# Oil-lubricated rotary vane vacuum pump, 20 m³/h class

**Who needs it**
- Builders of packaging machines, vacuum chucks and handling lines. They empty small chambers of moist room air many times an hour, all day, with people working beside the pump.

**Goals**
- Suction of 20 m³/h at the inlet, on 50 Hz mains.
- Final pressure of 5 mbar or lower.
- When the pump stops, the evacuated line stays evacuated and no oil reaches it.
- No visible oil mist in the room in normal running. A neglected exhaust filter must neither burst the pump nor stop it.
- Exhaust filter and sliding wear parts can be changed from one end, with hand tools, while the pump stays on its machine.

**Limits**
- At most 460 mm long, 290 mm wide and 190 mm high, without mounts.
- At most 25 kg.
- Room at 12 to 40 °C. Long running at low pressure; every cycle starts at atmospheric pressure.
- No 12 mm test finger (IEC 60529) may reach a turning part.

**Must fit**
- Our stock motor: 0.75 kW, 2,850 rpm, 230/400 V, 8.5 kg, 236 mm long behind its flange, cowl 158 mm across. IEC 60072 size 80, flange B14: spigot 80 mm, four M6 on a 100 mm circle, shaft 19 x 40 mm with a 6 mm key.
- Vacuum line: G1/2 male fitting to ISO 1179, coming straight down.
- Four rubber mounts with M8 studs 6 mm long.

**Business**
- 1,500 pumps a year.
- Factory cost at most €450, motor included.
- Built by a small pump maker with its own machine shop. Tooling for the whole pump may cost €60,000 at most. One fitter assembles each pump by hand.

---

**What the motor allows**

The motor gives 750 W at 2,850 rpm, so the shaft carries 750 / (2π x 47.5) = 2.5 N·m. I want more than 20 m³/h swept, because some gas leaks back. I settle on a bore of 80 mm, a chamber 60 mm long and a rotor axis 5.5 mm above the bore's. With three vanes the largest cell has about 795 mm² of free area: 795 x 60 x 3 = 143 cm³ a turn, or 24 m³/h. Two vanes would be cheaper, but sweep only about 22 m³/h in the same chamber, which leaves too little for leakage.

Compression takes most power when the inlet is at about a third of the outlet pressure: 0.43 x 10⁵ Pa x 0.0068 m³/s = 290 W. With a clogged filter and 1.5 bar absolute at the outlet it is 440 W. The remaining 310 W must cover friction and the fan; I have yet to add these up, with the oil at 12 °C.

**Where the oil goes**

The pump needs a sump, a mist filter and room for the gas to drop its oil. Behind the motor, a box 208 mm long would bring the pump to about 620 mm. On top of the cylinder, whose crown is 132 mm above the floor, its 98 mm depth would reach 230 mm. Both break the limits, so the box stands alongside, bolted to a flange on the cylinder. The inlet goes on the other side, on a pad sloped at 45°, with its port turned upright for the line.

The sump is 62 x 188 mm inside and filled 30 mm deep: 0.35 litre. Gas enters, strikes a baffle at least 37 mm above the oil, runs to the back of the box and turns into the filter cartridge. A pump for the oil would cost money and a drive. I let the vacuum draw it instead, through a strainer and two jets with 1.2 mm orifices, to the back of each bearing and on to the roots of the vanes.

**A rotor that floats**

Final pressure depends on gaps. The rotor clears the bore by 0.04 mm at its closest point and each end face by 0.03 mm. I could put it straight on the motor shaft, but the motor's end float would then push it against those faces. So it runs in two needle bearings of its own, and three 8 mm pins slide in rubber bushes in the fan on the motor shaft. The pins pass torque, and no thrust beyond their friction in the bushes.

The rotor is 42CrMo4 steel in a cast iron chamber. Aluminium would grow about 0.043 mm more than iron over 60 mm and 60 K, out of 0.06 mm of end clearance.

The vane slots lie 12 mm off the axis. Their floors then miss the 20 mm shaft core by 0.4 mm and still give depth for a 28 mm vane. The stroke is 11.6 mm, and 16 mm of vane stays in the slot at full reach. The vanes are phenolic laminate, since their tips rub at 12 m/s.

**Valves**

The outlet has a stainless reed 0.3 mm thick and 25 mm free. It rings at 0.56 x 0.0003 / 0.025² x 1,430 = 380 Hz, well above the 142 pulses a second. At the inlet a light disc closes by a 0.085 N spring. Less its own weight that is 0.06 N on 380 mm², so 1.6 mbar opens it. When the pump stops, spring and returning air seat it. A bought gas ballast valve admits air to carry moisture through. The cartridge has its own bypass, set at 0.4 bar, for the day it clogs.

**Cooling and fingers**

The coupling fan draws air along the cylinder's fins, through a 6 mm gap round the bearing plate, and out through three rings of 5 mm slots in the fan housing.

**Making it**

Eight pieces are castings. Pressure dies for them would far exceed €60,000, and the oil box needs a lost core anyway for the rooms behind its openings. So all eight are sand cast, with 1° of draft and 2 mm of stock on machined faces. Cylinder, end cover and bearing plate are grey iron, for wear and steady gaps; the faces that close the chamber are ground. Oil box, fan housing, inlet and exhaust covers and fan are aluminium. The box and housing hold about 1.1 litres of metal, so iron there would add some 5 kg to a 22 kg pump.

Rotor, coupling hub, valve disc and jets are turned. Flat steel pieces are laser cut, and flat rubber is cut with steel-rule dies, which cost little. Bearings, shaft seals, O-rings, cartridge, strainers, plugs and sight glass are bought.

**Assembly**

Fan housing goes on the motor, then the fan on its shaft. On the bench the bearing plate gets its bearing, seals, jet, rotor and coupling hub. The cylinder, already carrying its reed and oil box, slides over the rotor, and four screws from the plate's back hold it; then come the vanes and the end cover. This stage slides its pins into the fan, and four screws reached from the front hold it to the housing. Check valve, inlet cover, cartridge, exhaust cover and base plate follow.

**Against the brief**

- Suction 20 m³/h: to be tested; 24 m³/h swept leaves 17% for leakage.
- Final pressure 5 mbar: to be tested.
- Moist air: not shown. The ballast flow it needs must be worked out, and the final pressure measured with that flow.
- Line stays evacuated and free of oil after a stop: to be tested.
- No visible mist: to be tested. With a clogged cartridge the bypass opens and the exhaust smokes, with people beside it. That stays open: the buyer must say whether smoke will do as the warning or the oil box needs a pressure gauge.
- Clogged filter: to be tested. The box is laid out for 0.5 bar, about 15 MPa in its largest 5 mm wall.
- Service from one end: met for cartridge (four screws) and vanes (five). Before the vanes come out the oil must be drained, or it runs out of the opened oil way, so the drain plug sits in the oil box's front wall, low down. Cover screws that ran on into the bearing plate would also let go of the cylinder, and it would have to be propped together with the oil box. So they end in the cylinder, and its own four screws hold it to the plate while the cover is off. Coupling bushes need the whole stage drawn forward, and shaft seals need the coupling hub off as well. For these the need isn't settled; I have to ask the buyer if such work may count as service.
- Size: met, 410 x 259 x 166 mm; 446 mm long with the cable tail held straight.
- Mass: met, 22 kg.
- Room temperature and long running: to be tested. With the inlet wide open, no oil returns from the filter, so that state suits only the start of a cycle.
- Test finger: met. The widest way in, under the bearing plate's oil jet, is 9 mm.
- Motor, G1/2 line and mounts: met. The port has 14 mm of full thread. The 5 mm base plate gives the M8 studs only four turns, which is the price of a plain flat plate. Even the whole pump's 216 N on one stud is under 5 MPa on some 50 mm² of thread.
- Cost €450 and tooling €60,000: not costed. Sand casting, the stock motor, oil drawn by vacuum and bought sealing parts serve them. Both sums need suppliers' prices before release.
- 1,500 a year: the processes are chosen for it; shop capacity is to be tested, and one fitter's hours per pump timed on a first build.

design.py (build123d, millimetres) builds the pieces and their assembly, and ends with product, the parts list, where each made piece names the folder of its shop programs. Its other words: bodies: what moves as one, the first standing still; joins: how the copies of a body hold; joints: a tree, each at 0 in the pose drawn; holds_by: the pair that keeps a setting, or hand, or load; stops: copies that meet at the end of a range; followers: pushed along until they touch; springs: their two ends; cables: drawn only; order: each copy with the way it comes from, and how far; show: about six seconds of the product at work; limbs: a latch, tab or flap that bends as part of its piece; yearly: how many are made in a year; spec: the ratings, loads, sizes and flows of such a product; harnesses: wires and cables with their ends, holds and runs, cut to length; fills: oil, gas, sand, potting or vacuum in a vessel, not drawn. Part 1 of 2:

FILE: design.py
"""Oil-lubricated single-stage rotary vane vacuum pump, 20 m3/h, with a flanged 0.75 kW motor."""
from collections import namedtuple
from math import cos, degrees, radians, sin, sqrt

from build123d import *

# Pieces on the pump's axis have Z along it toward the motor, Y up and X toward the oil box.

# A set of like holes. Depth runs along the plane's normal; with a pitch they are tapped; lead is the length of a 30 degree lead-in.
Holes = namedtuple("Holes", "plane places d depth pitch lead", defaults=[0, 0])
G14, G12, G34 = (13.157, 1.337), (20.955, 1.814), (26.441, 1.814)  # ISO 228 pipe threads: diameter, pitch
TAP_DRILLS = {G14: 11.8, G12: 19, G34: 24.5}


def polar(r, angle, centre=(0, 0)):
    return centre[0] + r * cos(radians(angle)), centre[1] + r * sin(radians(angle))


def corners(dx, dy, centre=(0, 0)):
    return [(centre[0] + i * dx / 2, centre[1] + j * dy / 2) for i, j in ((-1, -1), (1, -1), (1, 1), (-1, 1))]


AXIS_H = 85
DRAFT, STOCK = 1, 2  # of the sand castings
M6_CLEAR, M6_SINK_D, M6_SINK = 6.6, 11, 6.5
GROOVE_W, GROOVE_DEPTH, CORD, THIN_DEPTH, THIN_CORD = 2.7, 1.5, 2, 1.1, 1.5  # O-rings squeezed a quarter, metal to metal

# Chamber, rotor and vanes: 24 m3/h swept at 2850 rpm
BORE_D, LENGTH, OFFSET = 80, 60, 5.5
CENTRE = (0, -OFFSET)
RADIAL_GAP, END_GAP = 0.04, 0.03  # the rotor floats on oil between the end faces: the air on its shaft loads them with 0.012 MPa
ROTOR_D = BORE_D - 2 * OFFSET - 2 * RADIAL_GAP
JOURNAL_D, JOURNAL_FROM, JOURNAL_TO, STUB_D, STUB_TO, LEAD_IN, LIP_LEAD = 20, -13, 88, 18, 105, 0.8, 2
SLOT_W, SLOT_SIDE, SLOT_FLOOR, SLOT_ANGLES = 4, -12, 3, (0, 120, 240)
VANE_T, VANE_H, VANE_L = SLOT_W - 0.1, 28, LENGTH - 0.2  # the laminate grows 0.06 more than the iron when hot
ROOT_ROOM_D, ROOT_ROOM = 38, 2  # at each end: the oil under a sinking vane passes to a rising one
STUB_PLAY, CENTRE_HOLE = 0.02, 3.5
KEY_W, KEY_DEPTH, KEY_L, KEY_Z = 6, 3.5, 14, 96
NEEDLE_D, NEEDLE_W, NEEDLE_GRIP = 26, 10, 0.04  # needle bearing HK2010: its drawn cup comes oversize
NEEDLE_SEAT_D = NEEDLE_D - 0.02  # N6
SHOULDER_D = 23  # stops each cup; its oil comes in behind
SEAL_D, SEAL_W, SEAL_GRIP, SEAL_LEAD = 30, 5, 0.2, 1.2  # DIN 3760 seat for two seals, back to back with grease between: one holds oil in, one air out

# Cylinder
BARREL_R, LUG_R, BOLT_R = 52.5, 7.5, 53
BOLTS = [polar(BOLT_R, a, CENTRE) for a in (40, 90, 180, 245, 320)]
BACK_BOLTS = BOLTS[1:]  # screws from the bearing plate's back hold the cylinder while the end cover is off; the gas ballast takes the first place
DOWELS = [polar(BOLT_R, a, CENTRE) for a in (78, 258)]
DOWEL_D, DOWEL_L, DOWEL_IN = 5, 24, 9
GALLERY = (0, -57)  # the oil way under the bore
FIN_R, FIN_L, FIN_ANGLES = 68, 54, (180, 191, 202, 213, 230, 243)  # a screw of the bearing plate passes in the wide gap
FIN_T, FIN_EDGE = 5, 2.2  # thick enough for grey iron to fill
TOP_FINS, TOP_FIN_Y, TOP_FIN_L = (12, 25, 38), 58, 34  # they lie between the flange's screws
NECK_Y = (-37, 41)
FLANGE_X, FLANGE_T, FLANGE_Y = 74, 12.5, (-66, 61)
FLANGE_GRIP, FLANGE_SEAT, FLANGE_SEAT_DEPTH = 10.5, (12, 10), 14  # flats milled for the heads of its screws
FLANGE = Plane.YZ.offset(FLANGE_X)
FLANGE_BOLTS = corners(110, 45, (-2, LENGTH / 2))
FLANGE_SEATS = [(FLANGE_X - FLANGE_GRIP - FLANGE_SEAT[1] / 2, y) for y, _ in FLANGE_BOLTS[:2]]
PAD_H, PAD_W, PAD_SLANT = 60, 78, 45
PAD = Plane((*polar(PAD_H, 90 + PAD_SLANT, CENTRE), LENGTH / 2), x_dir=(0, 0, 1), z_dir=(*polar(1, 90 + PAD_SLANT), 0))
PAD_BOLTS = corners(44, 64)
REED_X, REED_ROOM, REED_ROOM_AT, REED_ROOM_R = 52, (36, 26), (18.5, LENGTH / 2), 6.5
REED_Y, PORT_Y, PORT_PITCH = 6, 29, 11  # the outlets end 13 degrees before the rotor's closest approach
REED_SEAT = Plane.YZ.offset(REED_X)
CHANNEL_D, CHANNEL_W, CHANNEL_AT = 63, 14, polar(13.5, 162, CENTRE)  # keeps a cell open to the inlet until it is largest
RETURN_AT, FEED_AT, BALLAST_AT = (0, 53), (-55.5, LENGTH / 2), (36, 53)
CYLINDER_BORE = Holes(Plane.XY, [CENTRE], BORE_D, LENGTH)
CYLINDER_TAPS = [Holes(Plane.XY, BOLTS, 6, 11.5, 1), Holes(Plane.XY.offset(LENGTH), BACK_BOLTS, 6, -11.5, 1)]
CYLINDER_DOWELS = [Holes(Plane.XY.offset(z), DOWELS, DOWEL_D, way * (DOWEL_IN + 2)) for z, way in ((0, 1), (LENGTH, -1))]
CYLINDER_GALLERY = Holes(Plane.XY, [GALLERY], 4, LENGTH)
FLANGE_HOLES = Holes(FLANGE, FLANGE_BOLTS, M6_CLEAR, -FLANGE_T - 1)
OUTLETS = Holes(REED_SEAT, [(PORT_Y, (LENGTH + s * PORT_PITCH) / 2) for s in (-1, 1)], 9, -44)
REED_TAPS = Holes(REED_SEAT, [(REED_Y, (LENGTH + s * PORT_PITCH) / 2) for s in (-1, 1)], 4, -7.5, 0.7)
OIL_FEED = Holes(FLANGE, [FEED_AT], 8, -FLANGE_X - 3)
OIL_RETURN = Holes(FLANGE, [RETURN_AT], 4.2, -37)
RETURN_TAP = Holes(FLANGE, [RETURN_AT], 5, -12, 0.8)
BALLAST_TAP = Holes(Plane.XZ.offset(STOCK - NECK_Y[1]), [BALLAST_AT], 6, 9, 1)
BALLAST_SPOT = Holes(BALLAST_TAP.plane.offset(-STOCK), [BALLAST_AT], 11, STOCK)
BALLAST_WAY = Holes(BALLAST_TAP.plane, [BALLAST_AT], 5, 26)
PAD_TAPS = Holes(PAD, PAD_BOLTS, 6, -11, 1)
VALVE_ROOM = Holes(PAD, [(0, 0)], 36, -7)
VALVE_GUIDE = Holes(PAD.offset(VALVE_ROOM.depth), [(0, 0)], 3, -14)
INLETS = Holes(PAD.offset(VALVE_ROOM.depth), [(-11.5, 0), (11.5, 0)], 12, -16)

# End cover
COVER_T, HUB_T, HUB_R = 17, 18.5, 24
COVER_WING = [(15, -49), (56, -49), (56, 26), (39, 36), (39, 51), (0, 51)]
RIB_T, RIB_ANGLES, POCKET_R, POCKET_DEPTH = 3.5, range(60, 301, 30), 44, 8
OIL_RIB_R, RIB_ROOT, JET_Y, COVER_JET_Z = 7.5, (-1, -61), -70, -11
RING_D = 86  # O-ring round the bore
COVER_SHOULDER = Holes(Plane.XY, [(0, 0)], SHOULDER_D, -14.5)
COVER_BOLTS = Holes(Plane.XY, BOLTS, M6_CLEAR, -COVER_T)
COVER_DOWELS = Holes(Plane.XY, DOWELS, DOWEL_D + 0.02, -COVER_T)
COVER_SINKS = Holes(Plane.XY.offset(-COVER_T), BOLTS, M6_SINK_D, M6_SINK)
DOWEL_SINKS = Holes(Plane.XY.offset(-COVER_T), DOWELS, 8, 2.5)

# Bearing plate: with the inlet cover off a key reaches its four screws, and the shut stage draws off the coupling
PLATE_T, PLATE_HUB_R, PLATE_HUB_T, SEALS_FROM = 11, 21, 26.5, 15
EARS = [polar(67, a) for a in (45, 135, 225, 338)]
EAR_R, EAR_FROM, EAR_TO = 6, 13, 24
SCREW_WAY = Holes(Plane.XY, EARS[3:], M6_SINK_D, LENGTH)  # through the cylinder's neck, beside the end cover
AIR_GAP = 6  # between its rim and the fan housing: lets air in and keeps fingers out
REGISTER_D, REGISTER_H, REGISTER_PLAY = 112, 3, 0.04  # the motor's screws pass inside it
SEAL_SEAT = Holes(Plane.XY.offset(PLATE_HUB_T), [(0, 0)], SEAL_D, SEALS_FROM - PLATE_HUB_T, lead=SEAL_LEAD)
PLATE_SHOULDER = Holes(Plane.XY, [(0, 0)], SHOULDER_D, SEALS_FROM + 1)
PLATE_BOLTS = Holes(Plane.XY, BACK_BOLTS, M6_CLEAR, PLATE_T)
PLATE_SPOTS = Holes(Plane.XY.offset(PLATE_T), BACK_BOLTS, M6_SINK_D, -1)
PLATE_DOWELS = Holes(Plane.XY, DOWELS, DOWEL_D + 0.02, PLATE_T)
EAR_SPOTS = Holes(Plane.XY, EARS, 14, EAR_FROM)
EAR_HOLES = Holes(Plane.XY.offset(EAR_FROM), EARS, M6_CLEAR, EAR_TO - EAR_FROM)
HUB_SPOT = Holes(SEAL_SEAT.plane.offset(STOCK), [(0, 0)], 2 * PLATE_HUB_R + 2, -STOCK)

# Fan housing; Z counts from the cylinder's front, as on the rotor and the oil box
HOUSING_FROM, HOUSING_PARTING, HOUSING_SHOULDER, HOUSING_ROUND, MOTOR_Z = 68, 73, 97, 121, 155
HOUSING_R, HOUSING_CORNER_R, DRUM_R, HOUSING_WALL, HOUSING_END_T = 69, 80, 65, 4.5, 6.5
CORNER_FROM_R, CORNER_HALF_ANGLE = 78.5, 6
SQUARISH = (HOUSING_R, CORNER_FROM_R, HOUSING_CORNER_R)
VENTS, VENT_W, VENT_FLOOR_R = (123, 133, 143), 5, 58
FOOT_X, FOOT_W, FOOT_L = 57, 18, 32
BASE_T = 5
SOLE = Plane.XZ.offset(AXIS_H - BASE_T)
FOOT_TAPS = Holes(SOLE, corners(2 * FOOT_X - FOOT_W, 17, (0, HOUSING_PARTING + FOOT_L / 2)), 6, -13, 1)
NOTCH, NOTCH_AT, NOTCH_R, NOTCH_DEPTH = (42, 24), (-11, HOUSING_FROM), 9, 22  # clears the bearing plate's oil jet and lugs
POST_TO, POST_W, POST_SPOT_W = 104, 14, 16
POST_TAPS = Holes(Plane.XY.offset(LENGTH + EAR_TO), EARS, 6, 11, 1)
POST_BORE = Holes(POST_TAPS.plane, [(0, 0)], REGISTER_D, POST_TO - LENGTH - EAR_TO)
# IEC 60072 flange B14 FT100: spigot 80, four M6 on a circle of 100, at 45 degrees to the terminal box
SPIGOT_BORE = Holes(Plane.XY.offset(MOTOR_Z), [(0, 0)], 80, -HOUSING_END_T)
MOTOR_BOLTS = Holes(SPIGOT_BORE.plane, [polar(50, a) for a in range(45, 360, 90)], M6_CLEAR, -HOUSING_END_T)

# Pin coupling and fan
SHAFT_D, SHAFT_L, MOTOR_KEY_L = 19, 40, 32  # IEC 60072 shaft end
COUPLING_D, COUPLING_BOSS_D, COUPLING_L, COUPLING_T = 64, 35, 22, 10
PIN_R, PIN_D, PIN_L, PIN_GRIP = 21.5, 8, 30, 0.02
PINS = [polar(PIN_R, a) for a in (60, 180, 300)]
BUSH_D, BUSH_BORE, BUSH_L, BUSH_GRIP = 14, 9, 15, 0.3  # pressed in, the bore closes to 8.5: the pins slide, and no thrust reaches the rotor
BACKLASH = degrees((BUSH_BORE - PIN_D) / 2 / PIN_R)  # the motor leads until its bushes bear on the pins
FAN_D, FAN_L, FAN_HUB_D, FAN_BOSS_D, FAN_DISC = 96, SHAFT_L + 1, 64, 34, (21, 25)  # longer than the shaft, so that the end screw clamps it
BLADES, BLADE_T, BLADE_FROM = 9, 4, 6
PIN_HOLES = Holes(Plane.XY.offset(COUPLING_L), PINS, PIN_D - PIN_GRIP, -COUPLING_T)
GRUB_TAP = Holes(Plane.YZ.offset(COUPLING_BOSS_D / 2), [(0, 7)], 5, -7.5, 0.8)
BUSH_HOLES = Holes(Plane.XY, PINS, BUSH_D, BUSH_L + 2, lead=1.2)
FAN_BORE = Holes(Plane.XY, [(0, 0)], SHAFT_D, FAN_L)
HUB_KEYWAY = 2.8

# Inlet cover: Z away from the cylinder's pad, Y up the slope
INLET_T, INLET_BOSS_R, INLET_BOSS_AT = 18, 17.5, (0, -17)
PORT = Plane.XY.rotated((-PAD_SLANT, 0, 0)).offset(38)
PORT_SPOT = Holes(PORT, [INLET_BOSS_AT], 29, -1.5)
INLET_TAP = Holes(PORT, [INLET_BOSS_AT], G12[0], PORT_SPOT.depth - 18, G12[1])  # ISO 1179-1 port G1/2 for the vacuum line: 14 of full thread under a narrow spot face
SCREEN_SEAT = Holes(PORT, [INLET_BOSS_AT], TAP_DRILLS[G12], INLET_TAP.depth - 2 * G12[1])
INLET_WAY = Holes(PORT, [INLET_BOSS_AT], 16, -35)
VALVE_SEAT = Holes(Plane.XY, [(0, 0)], VALVE_ROOM.d, 6)
VALVE_THROAT = Holes(Plane.XY, [(0, 0)], 22, 14)
INLET_BOLTS = Holes(Plane.XY, PAD_BOLTS, M6_CLEAR, INLET_T)
INLET_GRIP = 11
INLET_SINKS = Holes(Plane.XY.offset(INLET_GRIP + 17), PAD_BOLTS, M6_SINK_D, -17)
INLET_RING_D = 42
# Check valve: 0.085 N of spring seats it against 0.025 N each of weight and friction; 1.6 mbar opens it
VALVE_D, VALVE_SEAL_T, VALVE_HEAD_T, VALVE_NECK_D, VALVE_LIFT = 26, 1.5, 1, 6, 2.5
VALVE_BACK, VALVE_COLLAR = -VALVE_SEAL_T - VALVE_HEAD_T, VALVE_ROOM.depth - VALVE_SEAT.depth + VALVE_LIFT
VALVE_SPRING = dict(wire=0.3, outer=5, active_coils=16, free_length=12.5, fitted_length=VALVE_SEAT.depth - VALVE_ROOM.depth + VALVE_BACK)
VALVE_STEPS = [(VALVE_GUIDE.d - 0.1, VALVE_COLLAR - 12, VALVE_COLLAR), (4, VALVE_COLLAR, VALVE_BACK), (VALVE_D, VALVE_BACK, -VALVE_SEAL_T), (VALVE_NECK_D, -VALVE_SEAL_T, 0), (7.5, 0, 1.5)]
# Exhaust reed: it rings at 380 Hz, against 142 pulses a second
REED_T, REED_W, REED_R, REED_FROM, REED_TO = 0.3, 25, 6, -4.5, 29.5
STOP_T, STOP_R, STOP_BEND, STOP_ANGLE = 1.5, 2, 4.5, 5
REED_HOLES, REED_HOLE_D = [(0, s * PORT_PITCH / 2) for s in (-1, 1)], 4.5
# Oil jet: a banjo screw with an orifice in its tip
JET_AF, JET_HEAD, JET_NECK_D, JET_NECK, JET_L, JET_THREAD, JET_WASHER_T = 14, 5, 6.6, 17, 26, (8, 1), 1
JET_CROSS = Holes(Plane.YZ.offset(JET_NECK_D / 2), [(0, -15.5)], 2, -JET_NECK_D)
JET_ORIFICE = Holes(Plane.XY.offset(-JET_L), [(0, 0)], 1.2, 10)

# Oil box
BOX_X, SUMP_X, BOX_PARTING, RIDGE_X = (86, 172), 158, 120, 128
BOX_Y, SHELF_Y, LEDGE_Y = (-66, 72), -9, 54
BOX_L, LEDGE_Z, BOX_R, BOX_WALL, BOX_FRONT = 208, 160, 7, 5, 14
PARTITION, SOCKET_TO, LID_BOSS_R, LID_BOSS_TO = (150, 159), 163, 7, 19
BAFFLE_X = (99.5, 104)  # the discharge strikes this wall 37 above the oil, sheds its drops and moves on at under 3 m/s
LID_AT, PLUG_AT, FILLER_AT = (129, 31), (BOX_PARTING, -37), (149, 180)
FILTER_ASIDE = (6, 0)
FILTER_AT = (LID_AT[0] + FILTER_ASIDE[0], LID_AT[1])
GUIDE, GUIDE_T, GUIDE_PITCH = [(-5, 45), (6, 70), (6, 140), (-5, 143)], 4, 28  # two ribs lead the cartridge to its socket
GLASS_AT, DRAIN_AT, BOSS_X = (-31, 120), (145, -54), 166
LID_BOLTS = corners(70, 66)
BOX_TAPS = Holes(FLANGE, FLANGE_BOLTS, 6, 11, 1)
LID_TAPS = Holes(Plane.XY, [(LID_AT[0] + x, LID_AT[1] + y) for x, y in LID_BOLTS], 6, 12, 1)
ENTRY_RING_D, FEED_RING_D, RETURN_RING_D = 42, 15, 6
BOX_ENTRY = Holes(FLANGE, [REED_ROOM_AT], 25, 19)
STRAINER_TAP = Holes(FLANGE, [(-50, LENGTH / 2)], 10, 11, 1)  # the oil is drawn 7 above the floor, clear of sludge and water
BOX_FEED = Holes(FLANGE, STRAINER_TAP.places, 9, 19)
FEED_RECESS = Holes(FLANGE, [(-52, LENGTH / 2)], FEED_RING_D + 2 * CORD, GROOVE_DEPTH)
BOX_RETURN = Holes(FLANGE, [RETURN_AT], 5, 34)
RETURN_RECESS = Holes(FLANGE, [RETURN_AT], RETURN_RING_D + 2 * THIN_CORD, THIN_DEPTH)
FILTER_MOUTH = Holes(Plane.XY, [FILTER_AT], 60, BOX_FRONT + 1)
FILTER_SEAT = Holes(Plane.XY.offset(PARTITION[0]), [FILTER_AT], 36, 1.5)
FILTER_SOCKET = Holes(FILTER_SEAT.plane.offset(FILTER_SEAT.depth), [FILTER_AT], 25, 13, lead=3)
PLUG_TAP = Holes(Plane.XY, [PLUG_AT], G34[0], BOX_FRONT + 4, G34[1])
REAR_TAP = Holes(Plane.XY.offset(BOX_L + 6), [PLUG_AT], G34[0], -16, G34[1])  # a core print's hole
FILLER_TAP = Holes(Plane.XZ.offset(-LEDGE_Y + 2.2), [FILLER_AT], G34[0], 16, G34[1])
FILLER_SPOT = Holes(FILLER_TAP.plane.offset(-3), [FILLER_AT], 34, 3)
GLASS_TAP = Holes(Plane.YZ.offset(BOSS_X), [GLASS_AT], G34[0], -17, G34[1])
DRAIN_TAP = Holes(Plane.XY, [DRAIN_AT], G14[0], BOX_FRONT + 3, G14[1])  # in front, where the vanes come out
GLASS_SPOT = Holes(GLASS_TAP.plane.offset(STOCK), [GLASS_AT], 40, -STOCK)
PLUG_SEAL_T, DRAIN_SEAL_T, FILLER_GAP = 2, 1.5, 1.6  # the cap squeezes its rubber ring by hand
NAMEPLATE, NAMEPLATE_AT = (40, 64, 0.5), (141, 52)

# Exhaust cover, with a rubber flap over its outlet
LID_SIZE, LID_T, LID_ROOM_D, LID_ROOM, LID_RING_D = (86, 80), 11.5, 58, 4, 62
SPIGOT_D, SPIGOT_H, SPRING_SEAT_W = 17.3, 6, 5  # the spigot grips the spring's end coil
WINDOW, WINDOW_Y, WINDOW_R, WINDOW_DEPTH = (50, 28), 22, 3, 3
EXHAUST, EXHAUST_Y = (28, 9), 16
FLAP, FLAP_T, STRIP_H, STRIP_T = (49, 27), 1.5, 11, 1
STRIP_Y = WINDOW_Y + (FLAP[1] - STRIP_H) / 2
STUD_HOLES = Holes(Plane.XY.offset(WINDOW_DEPTH - LID_T), [(x, STRIP_Y) for x in (-17, 0, 17)], 2, 4.5)
LID_HOLES = Holes(Plane.XY, LID_BOLTS, M6_CLEAR, -LID_T)
LID_SINKS = Holes(Plane.XY.offset(-LID_T), LID_BOLTS, M6_SINK_D, 6)
FILTER_D, FILTER_FROM, FILTER_TO, FILTER_RING_Z = 52, 14, PARTITION[0] + FILTER_SEAT.depth, 6.5
FILTER_SPRING = dict(wire=2, outer=21, active_coils=4, free_length=28.5, fitted_length=FILTER_FROM + SPIGOT_H)  # 43 N; slack before the screws leave their threads
BYPASS_D, BYPASS_Z, BYPASS_LIFT = 12, 26, 3  # relief valve in the cartridge's cap: it opens at 0.4 bar and passes the whole flow at 0.5

# Motor
COWL_D, COWL_FROM, MOTOR_L = 158, 168, 236
GLAND_AT, GLAND_TO, TAIL_L = (98, 0), 172, 100

# Base plate
BASE_SIZE, BASE_AT = (240, 200), (120, 42)
BASE_HOLES, BASE_HOLE_D, BASE_SINK_D = [(-20, -50), (110, -50), (110, 85), (-104, 85)], 8, 13.5  # M8 for mounts with 6 mm studs
BASE_SCREWS = [(z - BASE_AT[0], x - BASE_AT[1]) for x, z in FOOT_TAPS.places]


def tap_drill(holes):
    """The drilling under a thread: core size, two pitches deeper."""
    d = TAP_DRILLS.get((holes.d, holes.pitch), holes.d - holes.pitch)
    return Holes(holes.plane, holes.places, d, holes.depth * (1 + 2 * holes.pitch / abs(holes.depth)))


def mouths(frame, holes, above=0):
    """A place over each hole, with Z pointing out of it."""
    return [frame * holes.plane.location * Pos(*p) * Rot(X=180 * (holes.depth > 0)) * Pos(Z=above) for p in holes.places]


def drill(*sets):
    for holes in sets:
        with BuildSketch(holes.plane) as circles, Locations(*holes.places):
            Circle(holes.d / 2)
        extrude(circles.sketch, holes.depth, mode=Mode.SUBTRACT)
        if holes.pitch:
            drill(tap_drill(holes))
        if holes.lead:
            with Locations(*mouths(Pos(), holes, -holes.lead)):
                Cone(holes.d / 2 - holes.lead / sqrt(3), holes.d / 2 + holes.lead / sqrt(3), 2 * holes.lead, mode=Mode.SUBTRACT)


def boss(plane, places, r, height, taper=DRAFT, mode=Mode.ADD):
    """Round bosses with draft, standing on the plane or hanging under it."""
    tip = r - abs(height) * sin(radians(taper))
    with Locations(plane.offset(height / 2)), Locations(*places):
        Cone(*((r, tip) if height > 0 else (tip, r)), abs(height), mode=mode)


def rounds(*steps, mode=Mode.ADD):
    """Cylinders on the Z axis: (diameter, from, to)."""
    for d, z0, z1 in steps:
        with Locations((0, 0, (z0 + z1) / 2)):
            Cylinder(d / 2, z1 - z0, mode=mode)


def hexagon(af, z, height, mode=Mode.ADD):
    with BuildSketch(Plane.XY.offset(z)) as flats:
        RegularPolygon(af / 2, 6, major_radius=False)
    extrude(flats.sketch, height, mode=mode)


def span(xs, ys, r=0, mode=Mode.ADD):
    """A rectangle by its limits."""
    with Locations((sum(xs) / 2, sum(ys) / 2)):
        size = xs[1] - xs[0], ys[1] - ys[0]
        RectangleRounded(*size, r, mode=mode) if r else Rectangle(*size, mode=mode)


def blend(sketch, r):
    """Fillets every inside corner of a sketch."""
    offset(offset(sketch.sketch, r, mode=Mode.PRIVATE), -r)


def level(part, z):
    """The edges that lie at one height."""
    return part.edges().filter_by(Plane.XY).filter_by_position(Axis.Z, z - 0.01, z + 0.01)


def ring_groove(at, d, depth, width=GROOVE_W, plane=Plane.XY):
    with BuildSketch(plane) as ring, Locations(at):
        Circle(d / 2 + width)
        Circle(d / 2, mode=Mode.SUBTRACT)
    extrude(ring.sketch, depth, mode=Mode.SUBTRACT)


def needle_seat(way):
    return Holes(Plane.XY.offset(way * ROOT_ROOM), [(0, 0)], NEEDLE_SEAT_D, way * NEEDLE_W, lead=0.6)


def oil_ways(z):
    """The room at the vanes' roots, and the way to its bearing through a jet at z: O-ring recess, gallery, neck room, thread, riser."""
    seat, way = Plane.XZ.offset(-JET_Y), z / abs(z)
    return (Holes(Plane.XY, [(0, 0)], ROOT_ROOM_D, way * ROOT_ROOM),
            Holes(Plane.XY, [GALLERY], 8, way * THIN_DEPTH), Holes(Plane.XY, [GALLERY], CYLINDER_GALLERY.d, z), Holes(seat, [(0, z)], 8.5, -JET_NECK + JET_WASHER_T),
            Holes(seat, [(0, z)], JET_THREAD[0], -JET_L - 1, JET_THREAD[1]), Holes(seat, [(0, z)], 6, JET_Y + SHOULDER_D / 2 - 1))


def spoke(toward, start, end, width):
    """A round-ended bar on the radius through a point."""
    way = toward.normalized()
    SlotCenterPoint(way * (start + end) / 2, way * end, width)


def bulged_square(radii, less):
    """A square with bulging sides and round corners, by its radii: at mid side, where a corner starts, and at the corner."""
    side, start, corner = (r - less for r in radii)
    with BuildLine(mode=Mode.PRIVATE) as rim:
        for a in range(45, 360, 90):
            ThreePointArc(polar(start, a - CORNER_HALF_ANGLE), polar(corner, a), polar(start, a + CORNER_HALF_ANGLE))
            ThreePointArc(polar(start, a + CORNER_HALF_ANGLE), polar(side, a + 45), polar(start, a + 90 - CORNER_HALF_ANGLE))
    make_face(rim.edges())


def cylinder_casting():
    middle = Plane.XY.offset(LENGTH / 2)
    with BuildPart() as part:
        with BuildSketch(middle) as barrel:
            with Locations(CENTRE):
                Circle(BARREL_R)
                with PolarLocations(0, 1, 90 + PAD_SLANT):
                    span((0, PAD_H + STOCK), (-PAD_W / 2, PAD_W / 2))
            with Locations(*BOLTS, *DOWELS, GALLERY):
                Circle(LUG_R)
            with Locations(polar(BOLT_R, sum(FIN_ANGLES[:2]) / 2 + 1, CENTRE)):
                Circle(LUG_R - 2)
            span((0, FLANGE_X), NECK_Y)
            span((FLANGE_X - FLANGE_T, FLANGE_X + STOCK), FLANGE_Y)
            blend(barrel, 3)
        extrude(amount=LENGTH / 2 + STOCK, both=True, taper=DRAFT)
        with BuildSketch(middle) as fins:
            with Locations(CENTRE):
                Circle(BARREL_R - 0.3)
            with Locations(*[Pos(*CENTRE) * Rot(Z=angle) for angle in FIN_ANGLES]):
                span((0, FIN_R), (-FIN_T / 2, FIN_T / 2), FIN_EDGE)
            blend(fins, 2)
        extrude(amount=FIN_L / 2, both=True, taper=DRAFT)
        with BuildSketch(middle) as top_fins:
            span((0, REED_X), (0, NECK_Y[1] - 0.3))
            for x in TOP_FINS:
                span((x - FIN_T / 2, x + FIN_T / 2), (0, TOP_FIN_Y), FIN_EDGE)
            blend(top_fins, 2)
        extrude(amount=TOP_FIN_L / 2, both=True, taper=DRAFT)
        with BuildSketch(middle):  # web round the oil feed
            span((0, FLANGE_X), (GALLERY[1] - 8, NECK_Y[0] + 4))
        extrude(amount=8, both=True, taper=DRAFT)
    return part.part


def make_cylinder():
    with BuildPart() as part:
        add(cylinder_casting())
        split(bisect_by=Plane.XY)
        for face in (Plane.XY.offset(LENGTH), FLANGE, PAD):
            split(bisect_by=face, keep=Keep.BOTTOM)
        with Locations((*CHANNEL_AT, LENGTH / 2)):
            Cylinder(CHANNEL_D / 2, CHANNEL_W, mode=Mode.SUBTRACT)
        with BuildSketch(REED_SEAT), Locations(REED_ROOM_AT):
            RectangleRounded(*REED_ROOM, REED_ROOM_R)
        extrude(amount=FLANGE_X - REED_X, mode=Mode.SUBTRACT)
        with BuildSketch(Plane.XY, Plane.XY.offset(LENGTH)), Locations(*FLANGE_SEATS):
            SlotCenterToCenter(*FLANGE_SEAT, rotation=90)
        extrude(amount=FLANGE_SEAT_DEPTH, both=True, mode=Mode.SUBTRACT)
        drill(CYLINDER_BORE, *CYLINDER_TAPS, *CYLINDER_DOWELS, CYLINDER_GALLERY, SCREW_WAY)
        drill(FLANGE_HOLES, OUTLETS, REED_TAPS, OIL_FEED, OIL_RETURN, RETURN_TAP)
        drill(PAD_TAPS, VALVE_ROOM, VALVE_GUIDE, INLETS, BALLAST_SPOT, BALLAST_TAP, BALLAST_WAY)
    return part.part


def end_cover_casting():
    parting = Plane.XY.offset(STOCK)
    with BuildPart() as rib:
        with BuildSketch(parting):
            span((-OIL_RIB_R, OIL_RIB_R), (JET_Y - STOCK, -HUB_R + 4))
        extrude(amount=-HUB_T - STOCK, taper=DRAFT)
        fillet(rib.edges().group_by(Axis.Z)[0].filter_by(Axis.Y), 6)
    with BuildPart() as part:
        with BuildSketch(parting) as outline:
            Polygon(*COVER_WING, align=None)
            fillet(outline.vertices(), 4)
            with Locations(CENTRE):
                Circle(BARREL_R)
            with Locations(*BOLTS, *DOWELS, RIB_ROOT):
                Circle(LUG_R)
            blend(outline, 3)
        extrude(amount=-COVER_T - STOCK, taper=DRAFT)
        fillet(part.edges().group_by(Axis.Z)[0], 1)
        with BuildSketch(Plane.XY.offset(-COVER_T)) as pockets:
            with Locations(CENTRE):
                Circle(POCKET_R)
            Circle(HUB_R, mode=Mode.SUBTRACT)
            Polygon((0, 0), polar(80, -42), polar(80, 42), align=None, mode=Mode.SUBTRACT)
            span((-OIL_RIB_R, OIL_RIB_R), (JET_Y, 0), mode=Mode.SUBTRACT)
            with Locations(*[Rot(Z=a) for a in RIB_ANGLES]):
                span((0, BARREL_R), (-RIB_T / 2, RIB_T / 2), mode=Mode.SUBTRACT)
            fillet(pockets.vertices(), 2)
        extrude(amount=POCKET_DEPTH, taper=4, mode=Mode.SUBTRACT)
        fillet(level(part, POCKET_DEPTH - COVER_T), 1.2)
        boss(Plane.XY.offset(-COVER_T), [(0, 0)], HUB_R - 0.5, COVER_T - HUB_T, taper=20)
        add(rib.part)
    return part.part


def make_end_cover():
    with BuildPart() as part:
        add(end_cover_casting())
        for face in (Plane.XY, Plane.XZ.offset(-JET_Y)):
            split(bisect_by=face, keep=Keep.BOTTOM)
        ring_groove(CENTRE, RING_D, -GROOVE_DEPTH)
        drill(COVER_SHOULDER, needle_seat(-1), COVER_BOLTS, COVER_SINKS, COVER_DOWELS, DOWEL_SINKS, *oil_ways(COVER_JET_Z))
    return part.part


def bearing_plate_casting():
    parting = Plane.XY.offset(PLATE_T)
    with BuildPart() as part:
        with BuildSketch(parting) as outline:
            bulged_square(SQUARISH, HOUSING_WALL + AIR_GAP)
            with Locations(*BACK_BOLTS, *DOWELS, GALLERY):
                Circle(LUG_R + 0.5)
            blend(outline, 3)
        extrude(amount=-PLATE_T - STOCK, taper=DRAFT)
        boss(parting, [(0, 0)], PLATE_HUB_R, PLATE_HUB_T - PLATE_T + STOCK)
        with BuildSketch(parting):
            for ear in map(Vector, EARS):
                spoke(ear, REGISTER_D / 2 - 3, ear.length, 2 * EAR_R)
        extrude(amount=EAR_TO + REGISTER_H - PLATE_T, taper=DRAFT)
        with BuildSketch(Plane.XZ.offset(STOCK - JET_Y)), Locations((0, PLATE_T)):
            Circle(OIL_RIB_R)
        extrude(amount=JET_Y + 15)
    return part.part


def make_bearing_plate():
    with BuildPart() as part:
        add(bearing_plate_casting())
        split(bisect_by=Plane.XY)
        split(bisect_by=Plane.XZ.offset(-JET_Y), keep=Keep.BOTTOM)
        with BuildSketch(Plane.XY.offset(EAR_TO)):
            Circle(HOUSING_CORNER_R)
            Circle(REGISTER_D / 2 - REGISTER_PLAY, mode=Mode.SUBTRACT)
        extrude(amount=REGISTER_H, mode=Mode.SUBTRACT)
        ring_groove(CENTRE, RING_D, GROOVE_DEPTH)
        drill(HUB_SPOT, PLATE_SHOULDER, needle_seat(1), SEAL_SEAT, PLATE_BOLTS, PLATE_SPOTS, PLATE_DOWELS, EAR_SPOTS, EAR_HOLES, *oil_ways(PLATE_T))
    return part.part


def keyseat(d, z, length):
    with BuildSketch(Plane.YZ.offset(d / 2)) as seat, Locations((0, z)):
        SlotOverall(length, KEY_W, rotation=90)
    extrude(seat.sketch, -KEY_DEPTH, mode=Mode.SUBTRACT)


def keyway(d, length):
    Box(d / 2 + HUB_KEYWAY, KEY_W, length, align=(Align.MIN, Align.CENTER, Align.MIN), mode=Mode.SUBTRACT)


def make_rotor():
    with BuildPart() as part:
        rounds((JOURNAL_D, JOURNAL_FROM, JOURNAL_TO - LIP_LEAD), (STUB_D - STUB_PLAY, 0, STUB_TO))
        chamfer(level(part, JOURNAL_FROM) + level(part, STUB_TO), LEAD_IN)
        with Locations((0, 0, JOURNAL_TO - LIP_LEAD / 2)):  # leads the seals' lips on
            Cone(JOURNAL_D / 2, (STUB_D - STUB_PLAY) / 2, LIP_LEAD)
        with BuildSketch(Plane.XY.offset(END_GAP)):
            Circle(ROTOR_D / 2)
            with Locations(*[Rot(Z=a) for a in SLOT_ANGLES]):
                span((SLOT_FLOOR, ROTOR_D), (SLOT_SIDE - SLOT_W / 2, SLOT_SIDE + SLOT_W / 2), mode=Mode.SUBTRACT)
        extrude(amount=LENGTH - 2 * END_GAP)
        keyseat(STUB_D, KEY_Z, KEY_L)
        with Locations(Pos(Z=JOURNAL_FROM), Pos(Z=STUB_TO) * Rot(X=180)):  # centres for grinding
            Cone(CENTRE_HOLE / sqrt(3), 0, CENTRE_HOLE, align=(Align.CENTER, Align.CENTER, Align.MIN), mode=Mode.SUBTRACT)
    return part.part


def make_vane():
    with BuildPart() as part:
        with BuildSketch():
            span((VANE_T / 2 - VANE_H, 0), (-VANE_T / 2, VANE_T / 2))
            Circle(VANE_T / 2)
        extrude(amount=VANE_L / 2, both=True)
    return part.part


def vane_reach(angle):
    """How far along its slot the centre of a vane's tip lies when the tip runs on the bore."""
    along, across = polar(OFFSET, -90 - angle)
    return along + sqrt(((BORE_D - SLOT_W) / 2) ** 2 - (SLOT_SIDE - across) ** 2)


def drum(wall, *stations):
    """The fan housing's skin, less a wall: arcs that are squarish at the front and run out to a circle."""
    with BuildPart() as part:
        for z in stations:
            less = wall + abs(z - HOUSING_PARTING) * sin(radians(DRAFT))
            with BuildSketch(Plane.XY.offset(z)):
                bulged_square(SQUARISH if z < HOUSING_ROUND else [DRUM_R] * 3, less)
        loft(ruled=True)
    return part.part


def fan_housing_outside():
    with BuildPart() as part:
        add(drum(0, HOUSING_FROM, HOUSING_PARTING, HOUSING_SHOULDER, HOUSING_ROUND, MOTOR_Z + STOCK))
        with BuildSketch(Plane.XY.offset(HOUSING_PARTING)):
            span((FOOT_X - FOOT_W, FOOT_X), (BASE_T - AXIS_H - STOCK, -35))
            mirror(about=Plane.YZ)
        extrude(amount=FOOT_L, dir=(0, 0, 1), taper=DRAFT)
        boss(Plane.XY.offset(HOUSING_PARTING), SCREW_WAY.places, POST_W / 2 + 0.5, POST_TO - HOUSING_PARTING)
    return part.part


def fan_housing_room(start):
    with BuildPart() as part:
        add(drum(HOUSING_WALL, start, HOUSING_PARTING, HOUSING_SHOULDER, HOUSING_ROUND, MOTOR_Z - HOUSING_END_T))
        fillet(part.edges().group_by(Axis.Z)[-1], 2.5)
        with BuildSketch(POST_TAPS.plane.offset(-STOCK)):  # posts for the bearing plate
            for ear in map(Vector, EARS):
                spoke(ear, REGISTER_D / 2 + 4, HOUSING_CORNER_R, POST_W)
        extrude(amount=POST_BORE.depth + STOCK, mode=Mode.SUBTRACT)
        with BuildSketch(Plane.XY.offset(POST_TO + 6)), PolarLocations(0, 4):  # ribs that bridge the vents
            span((FAN_D / 2 + 4, HOUSING_R), (-5, 5), 2)
        extrude(amount=MOTOR_Z - POST_TO, mode=Mode.SUBTRACT)
    return part.part


def make_fan_housing():
    with BuildPart() as part:
        add(fan_housing_outside())
        add(fan_housing_room(HOUSING_FROM - 1), mode=Mode.SUBTRACT)
        for face in (SPIGOT_BORE.plane, SOLE):
            split(bisect_by=face, keep=Keep.BOTTOM)
        with BuildSketch(*[Plane.XY.offset(z) for z in VENTS]):
            Circle(HOUSING_CORNER_R)
            Circle(VENT_FLOOR_R, mode=Mode.SUBTRACT)
        extrude(amount=VENT_W, mode=Mode.SUBTRACT)
        with BuildSketch(SOLE), Locations(NOTCH_AT):
            RectangleRounded(*NOTCH, NOTCH_R)
        extrude(amount=-NOTCH_DEPTH, mode=Mode.SUBTRACT)
        with BuildSketch(POST_TAPS.plane):
            for ear in map(Vector, EARS):
                spoke(ear, REGISTER_D / 2 - POST_SPOT_W, ear.length, POST_SPOT_W)
        extrude(amount=-EAR_TO, mode=Mode.SUBTRACT)
        drill(POST_BORE, POST_TAPS, SPIGOT_BORE, MOTOR_BOLTS, FOOT_TAPS)
    return part.part


def make_coupling_hub():
    with BuildPart() as part:
        rounds((COUPLING_BOSS_D, 0, COUPLING_L), (COUPLING_D, COUPLING_L - COUPLING_T, COUPLING_L))
        rounds((STUB_D, 0, COUPLING_L), mode=Mode.SUBTRACT)
        keyway(STUB_D, COUPLING_L)
        drill(PIN_HOLES, GRUB_TAP)
    return part.part


def fan_casting():
    parting = Plane.XY.offset(FAN_DISC[1])
    with BuildPart() as part:
        boss(parting, [(0, 0)], FAN_D / 2, FAN_DISC[0] - FAN_DISC[1])
        boss(parting, [(0, 0)], FAN_HUB_D / 2, -FAN_DISC[1] - STOCK)
        boss(parting, [(0, 0)], FAN_BOSS_D / 2, FAN_L + STOCK - FAN_DISC[1])
        fillet([level(part, z).sort_by(SortBy.LENGTH)[0] for z in FAN_DISC], 3)
        with BuildSketch(Plane.XY.offset(FAN_DISC[0])), PolarLocations(0, BLADES):
            span((FAN_HUB_D / 2 - 3, FAN_D / 2 - 0.5), (-BLADE_T / 2, BLADE_T / 2), 1.5)
        extrude(amount=BLADE_FROM - FAN_DISC[0], taper=DRAFT)
    return part.part


def make_fan():
    with BuildPart() as part:
        add(fan_casting())
        split(bisect_by=Plane.XY)
        split(bisect_by=Plane.XY.offset(FAN_L), keep=Keep.BOTTOM)
        drill(FAN_BORE, BUSH_HOLES)
        keyway(SHAFT_D, FAN_L)
    return part.part


def inlet_cover_casting():
    with BuildPart() as plate:
        with BuildSketch(Plane.XY.offset(-STOCK)):
            RectangleRounded(LENGTH, PAD_W + 2, 7)
        extrude(amount=INLET_T + STOCK, taper=DRAFT)
        fillet(level(plate, INLET_T), 1.5)
    with BuildPart() as part:
        with BuildSketch(PORT), Locations(INLET_BOSS_AT):
            Circle(INLET_BOSS_R)
            Polygon(polar(INLET_BOSS_R, 182), polar(INLET_BOSS_R, -2), (INLET_BOSS_R + 1, 30), (-INLET_BOSS_R - 1, 30), align=None)
        extrude(amount=-50)
        with BuildSketch(PORT * Plane.XZ.offset(-INLET_BOSS_AT[1]).location), Locations((0, -37)):  # blank for a side port
            SlotOverall(52, 26, rotation=90)
        extrude(amount=INLET_BOSS_R + 1.5, taper=2)
        split(bisect_by=Plane.XY.offset(INLET_T))
        add(plate.part)
    return part.part


def make_inlet_cover():
    with BuildPart() as part:
        add(inlet_cover_casting())
        split(bisect_by=Plane.XY)
        ring_groove((0, 0), INLET_RING_D, GROOVE_DEPTH)
        drill(PORT_SPOT, INLET_TAP, SCREEN_SEAT, INLET_WAY, VALVE_SEAT, VALVE_THROAT, INLET_BOLTS, INLET_SINKS)
    return part.part


def make_valve_disc():
    with BuildPart() as part:
        rounds(*VALVE_STEPS)
    return part.part


def make_ring(bore, outside, height):
    """Washers, bushes, needle bearings, shaft seals and coil springs."""
    with BuildPart() as part:
        rounds((outside, 0, height))
        rounds((bore, 0, height), mode=Mode.SUBTRACT)
    return part.part


def make_valve_seal():
    return make_ring(VALVE_NECK_D, VALVE_D, VALVE_SEAL_T)


def make_coupling_bush():
    return make_ring(BUSH_BORE, BUSH_D + BUSH_GRIP, BUSH_L)


def make_valve_spring(size=VALVE_SPRING):
    return make_ring(size["outer"] - 2 * size["wire"], size["outer"], size["fitted_length"])


def make_filter_spring():
    return make_valve_spring(FILTER_SPRING)


def make_reed():
    with BuildPart() as part:
        with BuildSketch():
            span((REED_FROM, REED_TO), (-REED_W / 2, REED_W / 2), REED_R)
        extrude(amount=REED_T)
        drill(Holes(Plane.XY, REED_HOLES, REED_HOLE_D, REED_T))
    return part.part


def make_reed_stop():
    with BuildPart() as part:
        with BuildSketch(Plane.YZ.offset(STOP_BEND)) as section:
            span((-REED_W / 2, REED_W / 2), (0, STOP_T))
        extrude(amount=REED_FROM - STOP_BEND)
        bend = Axis((STOP_BEND, 0, STOP_T + STOP_R), (0, -1, 0))
        revolve(section.sketch, bend, STOP_ANGLE)
        extrude(section.sketch.rotate(bend, STOP_ANGLE), REED_TO - STOP_BEND)
        ends = part.edges().filter_by(lambda edge: abs(edge.length - STOP_T) < 0.01).sort_by(Axis.X)
        fillet(ends[:2] + ends[-2:], REED_R)
        drill(Holes(Plane.XY, REED_HOLES, REED_HOLE_D, STOP_T))
    return part.part


def make_oil_jet():
    with BuildPart() as part:
        rounds((JET_THREAD[0], -JET_L, -JET_NECK))
        chamfer(part.edges().sort_by(Axis.Z)[0], LEAD_IN)
        rounds((JET_NECK_D, -JET_NECK, 0))
        hexagon(JET_AF, 0, JET_HEAD)
        drill(JET_CROSS, JET_ORIFICE)
    return part.part


def box_lobe(x, ys, zs, r=BOX_R):
    """A rounded block of the oil box, drafted from the parting out to x."""
    with BuildPart() as lobe:
        with BuildSketch(Plane.YZ.offset(BOX_PARTING)):
            span(ys, zs, BOX_R + 1.5)
        extrude(amount=x - BOX_PARTING, taper=DRAFT)
        fillet(lobe.edges().group_by(Axis.X)[-1 if x > BOX_PARTING else 0], r)
    add(lobe.part)


def oil_box_outside():
    front = -2 * BOX_R
    with BuildPart() as part:
        for x in (BOX_X[0], RIDGE_X):
            box_lobe(x, BOX_Y, (front, BOX_L))
        box_lobe(BOX_X[1], (SHELF_Y, BOX_Y[1]), (front, LEDGE_Z))
        box_lobe(BOX_X[1], (SHELF_Y, LEDGE_Y), (front, BOX_L))
        box_lobe(SUMP_X, (BOX_Y[0], 20), (front, BOX_L), 4)
        with BuildSketch(Plane.YZ.offset(BOX_X[0] + BOX_R)):  # pad for the cylinder's flange
            span((BOX_Y[0] + 0.5, FLANGE_Y[1] + 2), (front, LENGTH + 2), 4)
        extrude(amount=FLANGE_X - STOCK - BOX_X[0] - BOX_R, taper=DRAFT)
        side = Plane.YZ.offset(BOX_PARTING)
        boss(side, [GLASS_AT], 20, BOSS_X + STOCK - BOX_PARTING)
        boss(REAR_TAP.plane.offset(-9), [PLUG_AT], 19, 9 + STOCK)
        for lean in (-DRAFT, DRAFT):
            split(bisect_by=Plane(Pos(BOX_PARTING, 0, -STOCK - 1) * Rot(Y=lean)))
            split(bisect_by=Plane(Pos(BOX_PARTING, 0, REAR_TAP.plane.origin.Z + STOCK - 0.1) * Rot(Y=lean)), keep=Keep.BOTTOM)
    return part.part


def oil_box_room():
    """Cartridge room, the duct along its baffle, the sump, and the shaft behind them in which the gas turns"""
    near, far, back = BOX_X[0] + BOX_WALL, BOX_X[1] - BOX_WALL, BOX_L - BOX_WALL - 1
    floor, shelf, top = BOX_Y[0] + BOX_WALL, SHELF_Y + BOX_WALL + 1, BOX_Y[1] - BOX_WALL - 1
    with BuildPart() as part:
        for xs, ys, zs in (((BAFFLE_X[1], far), (shelf, top), (BOX_FRONT, PARTITION[0])),
                           ((near, BAFFLE_X[0]), (floor, top), (BOX_FRONT, back)),
                           ((near, SUMP_X - BOX_WALL), (floor, SHELF_Y + 1), (BOX_FRONT, back)),
                           ((near, SUMP_X - BOX_WALL), (floor, LEDGE_Y - 10), (PARTITION[1], back)),
                           ((near, far), (shelf, LEDGE_Y - 10), (PARTITION[1], back)),
                           ((near, RIDGE_X - BOX_WALL), (floor, top), (PARTITION[1], back))):
            with BuildPart() as room:
                with BuildSketch(Plane.YZ.offset(xs[0])):
                    span(ys, zs)
                extrude(amount=xs[1] - xs[0])
                fillet(room.edges(), 3)
        boss(Plane.XY, LID_TAPS.places, LID_BOSS_R, LID_BOSS_TO, mode=Mode.SUBTRACT)  # keep the cover's threads blind
        boss(FILTER_SOCKET.plane, [FILTER_AT], FILTER_SEAT.d / 2, SOCKET_TO - FILTER_TO, mode=Mode.SUBTRACT)
        boss(FLANGE, [RETURN_AT], 7, BAFFLE_X[0] + 1 - FLANGE_X, mode=Mode.SUBTRACT)  # carries the oil return across the duct
        with BuildSketch(*[Plane.YZ.offset(FILTER_AT[0] + s * GUIDE_PITCH / 2) for s in (-1, 1)]):
            Polygon(*GUIDE, align=None)
        extrude(amount=GUIDE_T / 2, both=True, mode=Mode.SUBTRACT)
    return part.part


def make_oil_box():
    with BuildPart() as part:
        add(oil_box_outside())
        add(oil_box_room(), mode=Mode.SUBTRACT)
        for face in (Plane.XY, FLANGE):
            split(bisect_by=face)
        split(bisect_by=REAR_TAP.plane, keep=Keep.BOTTOM)
        ring_groove(REED_ROOM_AT, ENTRY_RING_D, GROOVE_DEPTH, plane=FLANGE)
        drill(BOX_TAPS, BOX_ENTRY, FEED_RECESS, STRAINER_TAP, BOX_FEED, RETURN_RECESS, BOX_RETURN)
        drill(LID_TAPS, FILTER_MOUTH, FILTER_SEAT, FILTER_SOCKET, PLUG_TAP, REAR_TAP)
        drill(FILLER_SPOT, FILLER_TAP, GLASS_SPOT, GLASS_TAP, DRAIN_TAP)
    return part.part


def exhaust_cover_casting():
    parting = Plane.XY.offset(-LID_ROOM)
    with BuildPart() as part:
        with BuildSketch(parting) as outline:
            RectangleRounded(*LID_SIZE, BOX_R)
        extrude(amount=LID_ROOM - LID_T, taper=DRAFT)
        fillet(part.edges().group_by(Axis.Z)[0], 1)
        extrude(outline.sketch, LID_ROOM + STOCK, taper=DRAFT)
        boss(Plane.XY.offset(STOCK), [FILTER_ASIDE], LID_ROOM_D / 2, -LID_ROOM - STOCK, 10, Mode.SUBTRACT)
        boss(parting, [FILTER_ASIDE], SPIGOT_D / 2 + STOCK + 0.5, LID_ROOM + STOCK, 10)
        fillet(level(part, -LID_ROOM).sort_by(SortBy.LENGTH)[-1], 2)
    return part.part


def make_exhaust_cover():
    with BuildPart() as part:
        add(exhaust_cover_casting())
        split(bisect_by=Plane.XY, keep=Keep.BOTTOM)
        for size, y, depth in ((WINDOW, WINDOW_Y, WINDOW_DEPTH), (EXHAUST, EXHAUST_Y, LID_T)):
            with BuildSketch(Plane.XY.offset(-LID_T)), Locations((0, y)):
                RectangleRounded(*size, WINDOW_R)
            extrude(amount=depth, mode=Mode.SUBTRACT)
        ring_groove(FILTER_ASIDE, LID_RING_D, -GROOVE_DEPTH)
        ring_groove(FILTER_ASIDE, SPIGOT_D, -SPIGOT_H, SPRING_SEAT_W)
        drill(LID_HOLES, LID_SINKS, STUD_HOLES)
    return part.part


def flat_on_studs(height, thickness):
    with BuildPart() as part:
        with BuildSketch():
            span((-FLAP[0] / 2, FLAP[0] / 2), (STRIP_H / 2 - height, STRIP_H / 2), WINDOW_R)
        extrude(amount=thickness)
        drill(Holes(Plane.XY, [(x, 0) for x, _ in STUD_HOLES.places], 2.2, thickness))
    return part.part


def make_flap():
    return flat_on_studs(FLAP[1], FLAP_T)


def make_flap_strip():
    return flat_on_studs(STRIP_H, STRIP_T)


def make_rating_plate():
    with BuildPart() as part:
        with BuildSketch():
            RectangleRounded(*NAMEPLATE[:2], 2)
        extrude(amount=NAMEPLATE[2])
    return part.part


def base_blank():
    with BuildSketch() as blank:
        RectangleRounded(*BASE_SIZE, 4)
    return blank.sketch


def make_base_plate():
    with BuildPart() as part:
        extrude(base_blank(), BASE_T)
        drill(Holes(Plane.XY, BASE_HOLES, BASE_HOLE_D, BASE_T))
        with Locations(*[Pos(x, y) * Rot(X=180) for x, y in BASE_SCREWS]):
            CounterSinkHole(M6_CLEAR / 2, BASE_SINK_D / 2, counter_sink_angle=90)
    return part.part


# Bought parts


def make_motor():
    """IEC 80 frame, B14; Z counts from the flange face."""
    quarters = [Rot(Z=a) for a in range(0, 360, 90)]
    with BuildPart() as fins:
        with BuildSketch(Plane.XY.offset(44)):
            for y in (*range(-30, 31, 10), -42, 42):
                span((-80, 80), (y - 1.2, y + 1.2))
            for x in range(-39, 40, 13):
                span((x - 1.2, x + 1.2), (-80, 80))
        extrude(amount=124)
        with BuildSketch(Plane.XZ) as crest:
            Polygon((0, 44), (66, 44), (76, 52), (76, 156), (66, 168), (0, 168), align=None)
        revolve(axis=Axis.Z, mode=Mode.INTERSECT)
        with Locations(*[q * Pos(72, 0, 153) for q in quarters]):
            Box(16, 14, 18, mode=Mode.SUBTRACT)
        for pad, size, slot in (((120, 72), (12, 14, 15), (14, 16, 5)), ((72, 120), (9, 12, 15), (11, 14, 5))):  # pads for feet
            with Locations(*[(x, y, z) for x, y in corners(*pad) for z in (76, 129)]):
                Box(*size)
            with Locations(*[(1.04 * x, 1.04 * y, z) for x, y in corners(*pad) for z in (76, 129)]):
                Box(*slot, mode=Mode.SUBTRACT)
    with BuildPart() as cowl:
        rounds((COWL_D, COWL_FROM, MOTOR_L))
        fillet(cowl.edges().sort_by(Axis.Z)[-1], 22)
        offset(amount=-1.2, openings=cowl.faces().sort_by(Axis.Z)[0])
        with BuildSketch(Plane.XY.offset(MOTOR_L)):  # air inlet
            with GridLocations(10, 0, 10, 1):
                Rectangle(6, COWL_D)
            Circle(54, mode=Mode.INTERSECT)
            Rectangle(COWL_D, 6, mode=Mode.SUBTRACT)
        extrude(amount=-2, mode=Mode.SUBTRACT)
        with Locations(*[q * Rot(Z=-6) * Pos(COWL_D / 2, 0, COWL_FROM + 6) * Rot(Y=90) for q in quarters]):
            Cone(4, 2.5, 3.6, align=(Align.CENTER, Align.CENTER, Align.CENTER))
    with BuildPart() as part:
        rounds((SPIGOT_BORE.d - 0.03, -3, 0), (126, 0, 24), (129, 24, 38), (127, 38, 43), (120, 43, 162), (132, 162, 185), (120, 185, 225))
        add([fins.part, cowl.part])
        with Locations(*quarters):
            for z, size in ((32.5, (20, 20, 11)), (43.5, (20, 14, 11)), (166, (20, 14, 10)), (178, (24.4, 20, 12))):  # lugs of the end shields
                with Locations((66, 0, z)):
                    Box(*size)
            with Locations((71.5, 0, 27), (71.5, 0, 158)):
                Cylinder(3.8, 9)
            with Locations(*[Pos(64, y, 26) * Rot(Y=45) for y in (-8.5, 8.5)]):
                Box(16, 2, 16)
        with Locations(*[Pos(-66, 10, z) * Rot(Y=90) for z in (44, 58)]):  # earthing bosses
            Cylinder(4.5, 21)
            Cylinder(2.2, 22, mode=Mode.SUBTRACT)
        with BuildSketch(Plane.YZ.offset(45)):  # terminal box and gland
            span((-38, 38), (68, 150), 8)
        extrude(amount=72)
        boss(Plane.XY.offset(150), [GLAND_AT], 11, GLAND_TO - 150, 4)
        rounds((SHAFT_D + 0.1, -3, 20), (60, -3, 0), (25.1, 0, 20), (47.1, 6, 20), (40, 0, 1), mode=Mode.SUBTRACT)
        drill(Holes(Plane.XY, MOTOR_BOLTS.places, 6, 12))
    return part.part

def make_motor_shaft():
    with BuildPart() as part:
        rounds((SHAFT_D, -SHAFT_L, 0), (25, 0, 19.9), (47, 6.1, 19.9))  # with its locating bearing
        keyseat(SHAFT_D, -SHAFT_L / 2, MOTOR_KEY_L)
        rounds((6, -SHAFT_L, 16 - SHAFT_L), mode=Mode.SUBTRACT)
    return part.part


def make_key(length):
    with BuildPart() as part:
        with BuildSketch(Plane.YZ):
            SlotOverall(length, KEY_W, rotation=90)
        extrude(amount=KEY_W)
    return part.part


def make_pin(d, length):
    with BuildPart() as part:
        rounds((d, 0, length))
        chamfer(part.edges().filter_by(GeomType.CIRCLE), d / 10)
    return part.part


def make_screw(d, length, head_d=10, head_h=6, socket=5):
    """Socket screws and socket plugs."""
    with BuildPart() as part:
        rounds((head_d, 0, head_h), (d, -length, 0))
        chamfer(part.edges().sort_by(Axis.Z)[-1], 0.5)
        hexagon(socket, head_h, -0.66 * socket, Mode.SUBTRACT)
    return part.part


def make_foot_screw():
    with BuildPart() as part:
        Cone(3, 6.72, 3.72, align=(Align.CENTER, Align.CENTER, Align.MAX))
        rounds((6, -16, 0))
        hexagon(4, 0, -2.6, Mode.SUBTRACT)
    return part.part


def make_grub_screw(length, bore=0):
    with BuildPart() as part:
        rounds((5, -length, 0))
        hexagon(2.5, 0, -3, Mode.SUBTRACT)
        if bore:
            rounds((bore, -length, 0), mode=Mode.SUBTRACT)
    return part.part


def make_drive_stud():
    with BuildPart() as part:
        rounds((3.5, 0, 1.2), (STUD_HOLES.d, -6, 0))
        fillet(part.edges().sort_by(Axis.Z)[-1], 1)
    return part.part


def make_o_ring(bore, cord=CORD):
    with BuildPart() as part:
        Torus((bore + cord) / 2, cord / 2)
    return part.part


def gauze_windows(z, height, width):
    with Locations(*[Pos(Z=z) * Rot(Z=a) for a in (0, 60, 120)]):
        Box(20, width, height, mode=Mode.SUBTRACT)


def make_inlet_screen():
    """A basket under a rim, with a bar to lift it by."""
    with BuildPart() as part:
        rounds((SCREEN_SEAT.d - 0.3, 0, 7))
        boss(Plane.XY, [(0, 0)], 7.5, -11, 12)
        boss(Plane.XY.offset(1), [(0, 0)], 7.2, -11.5, 12, Mode.SUBTRACT)
        rounds((SCREEN_SEAT.d - 1.3, 0.5, 7), mode=Mode.SUBTRACT)
        gauze_windows(-5.5, 9, 4)
        with Locations((0, 0, 6)):
            Box(SCREEN_SEAT.d - 0.8, 1, 1.5)
    return part.part


def make_oil_strainer():
    with BuildPart() as part:
        rounds((STRAINER_TAP.d, -7, 0), (8, -45, 0))
        rounds((7, -44, -4), mode=Mode.SUBTRACT)
        hexagon(5, 0, -4, Mode.SUBTRACT)
        gauze_windows(-29, 28, 2.5)
    return part.part


def make_filler_cap():
    with BuildPart() as part:
        rounds((32, 0, 3), (28, 0, 19), (G34[0], -11, 0))
        fillet(part.edges().sort_by(Axis.Z)[-1], 2.5)
        drill(Holes(Plane.XY.offset(4), [polar(14.5, a) for a in range(0, 360, 45)], 7, 15))
    return part.part


def make_sight_glass():
    with BuildPart() as part:
        rounds((G34[0], -10, 0))
        hexagon(32, 0, 8)
        rounds((20, 6, 8), (20, -10, 3), mode=Mode.SUBTRACT)
    return part.part
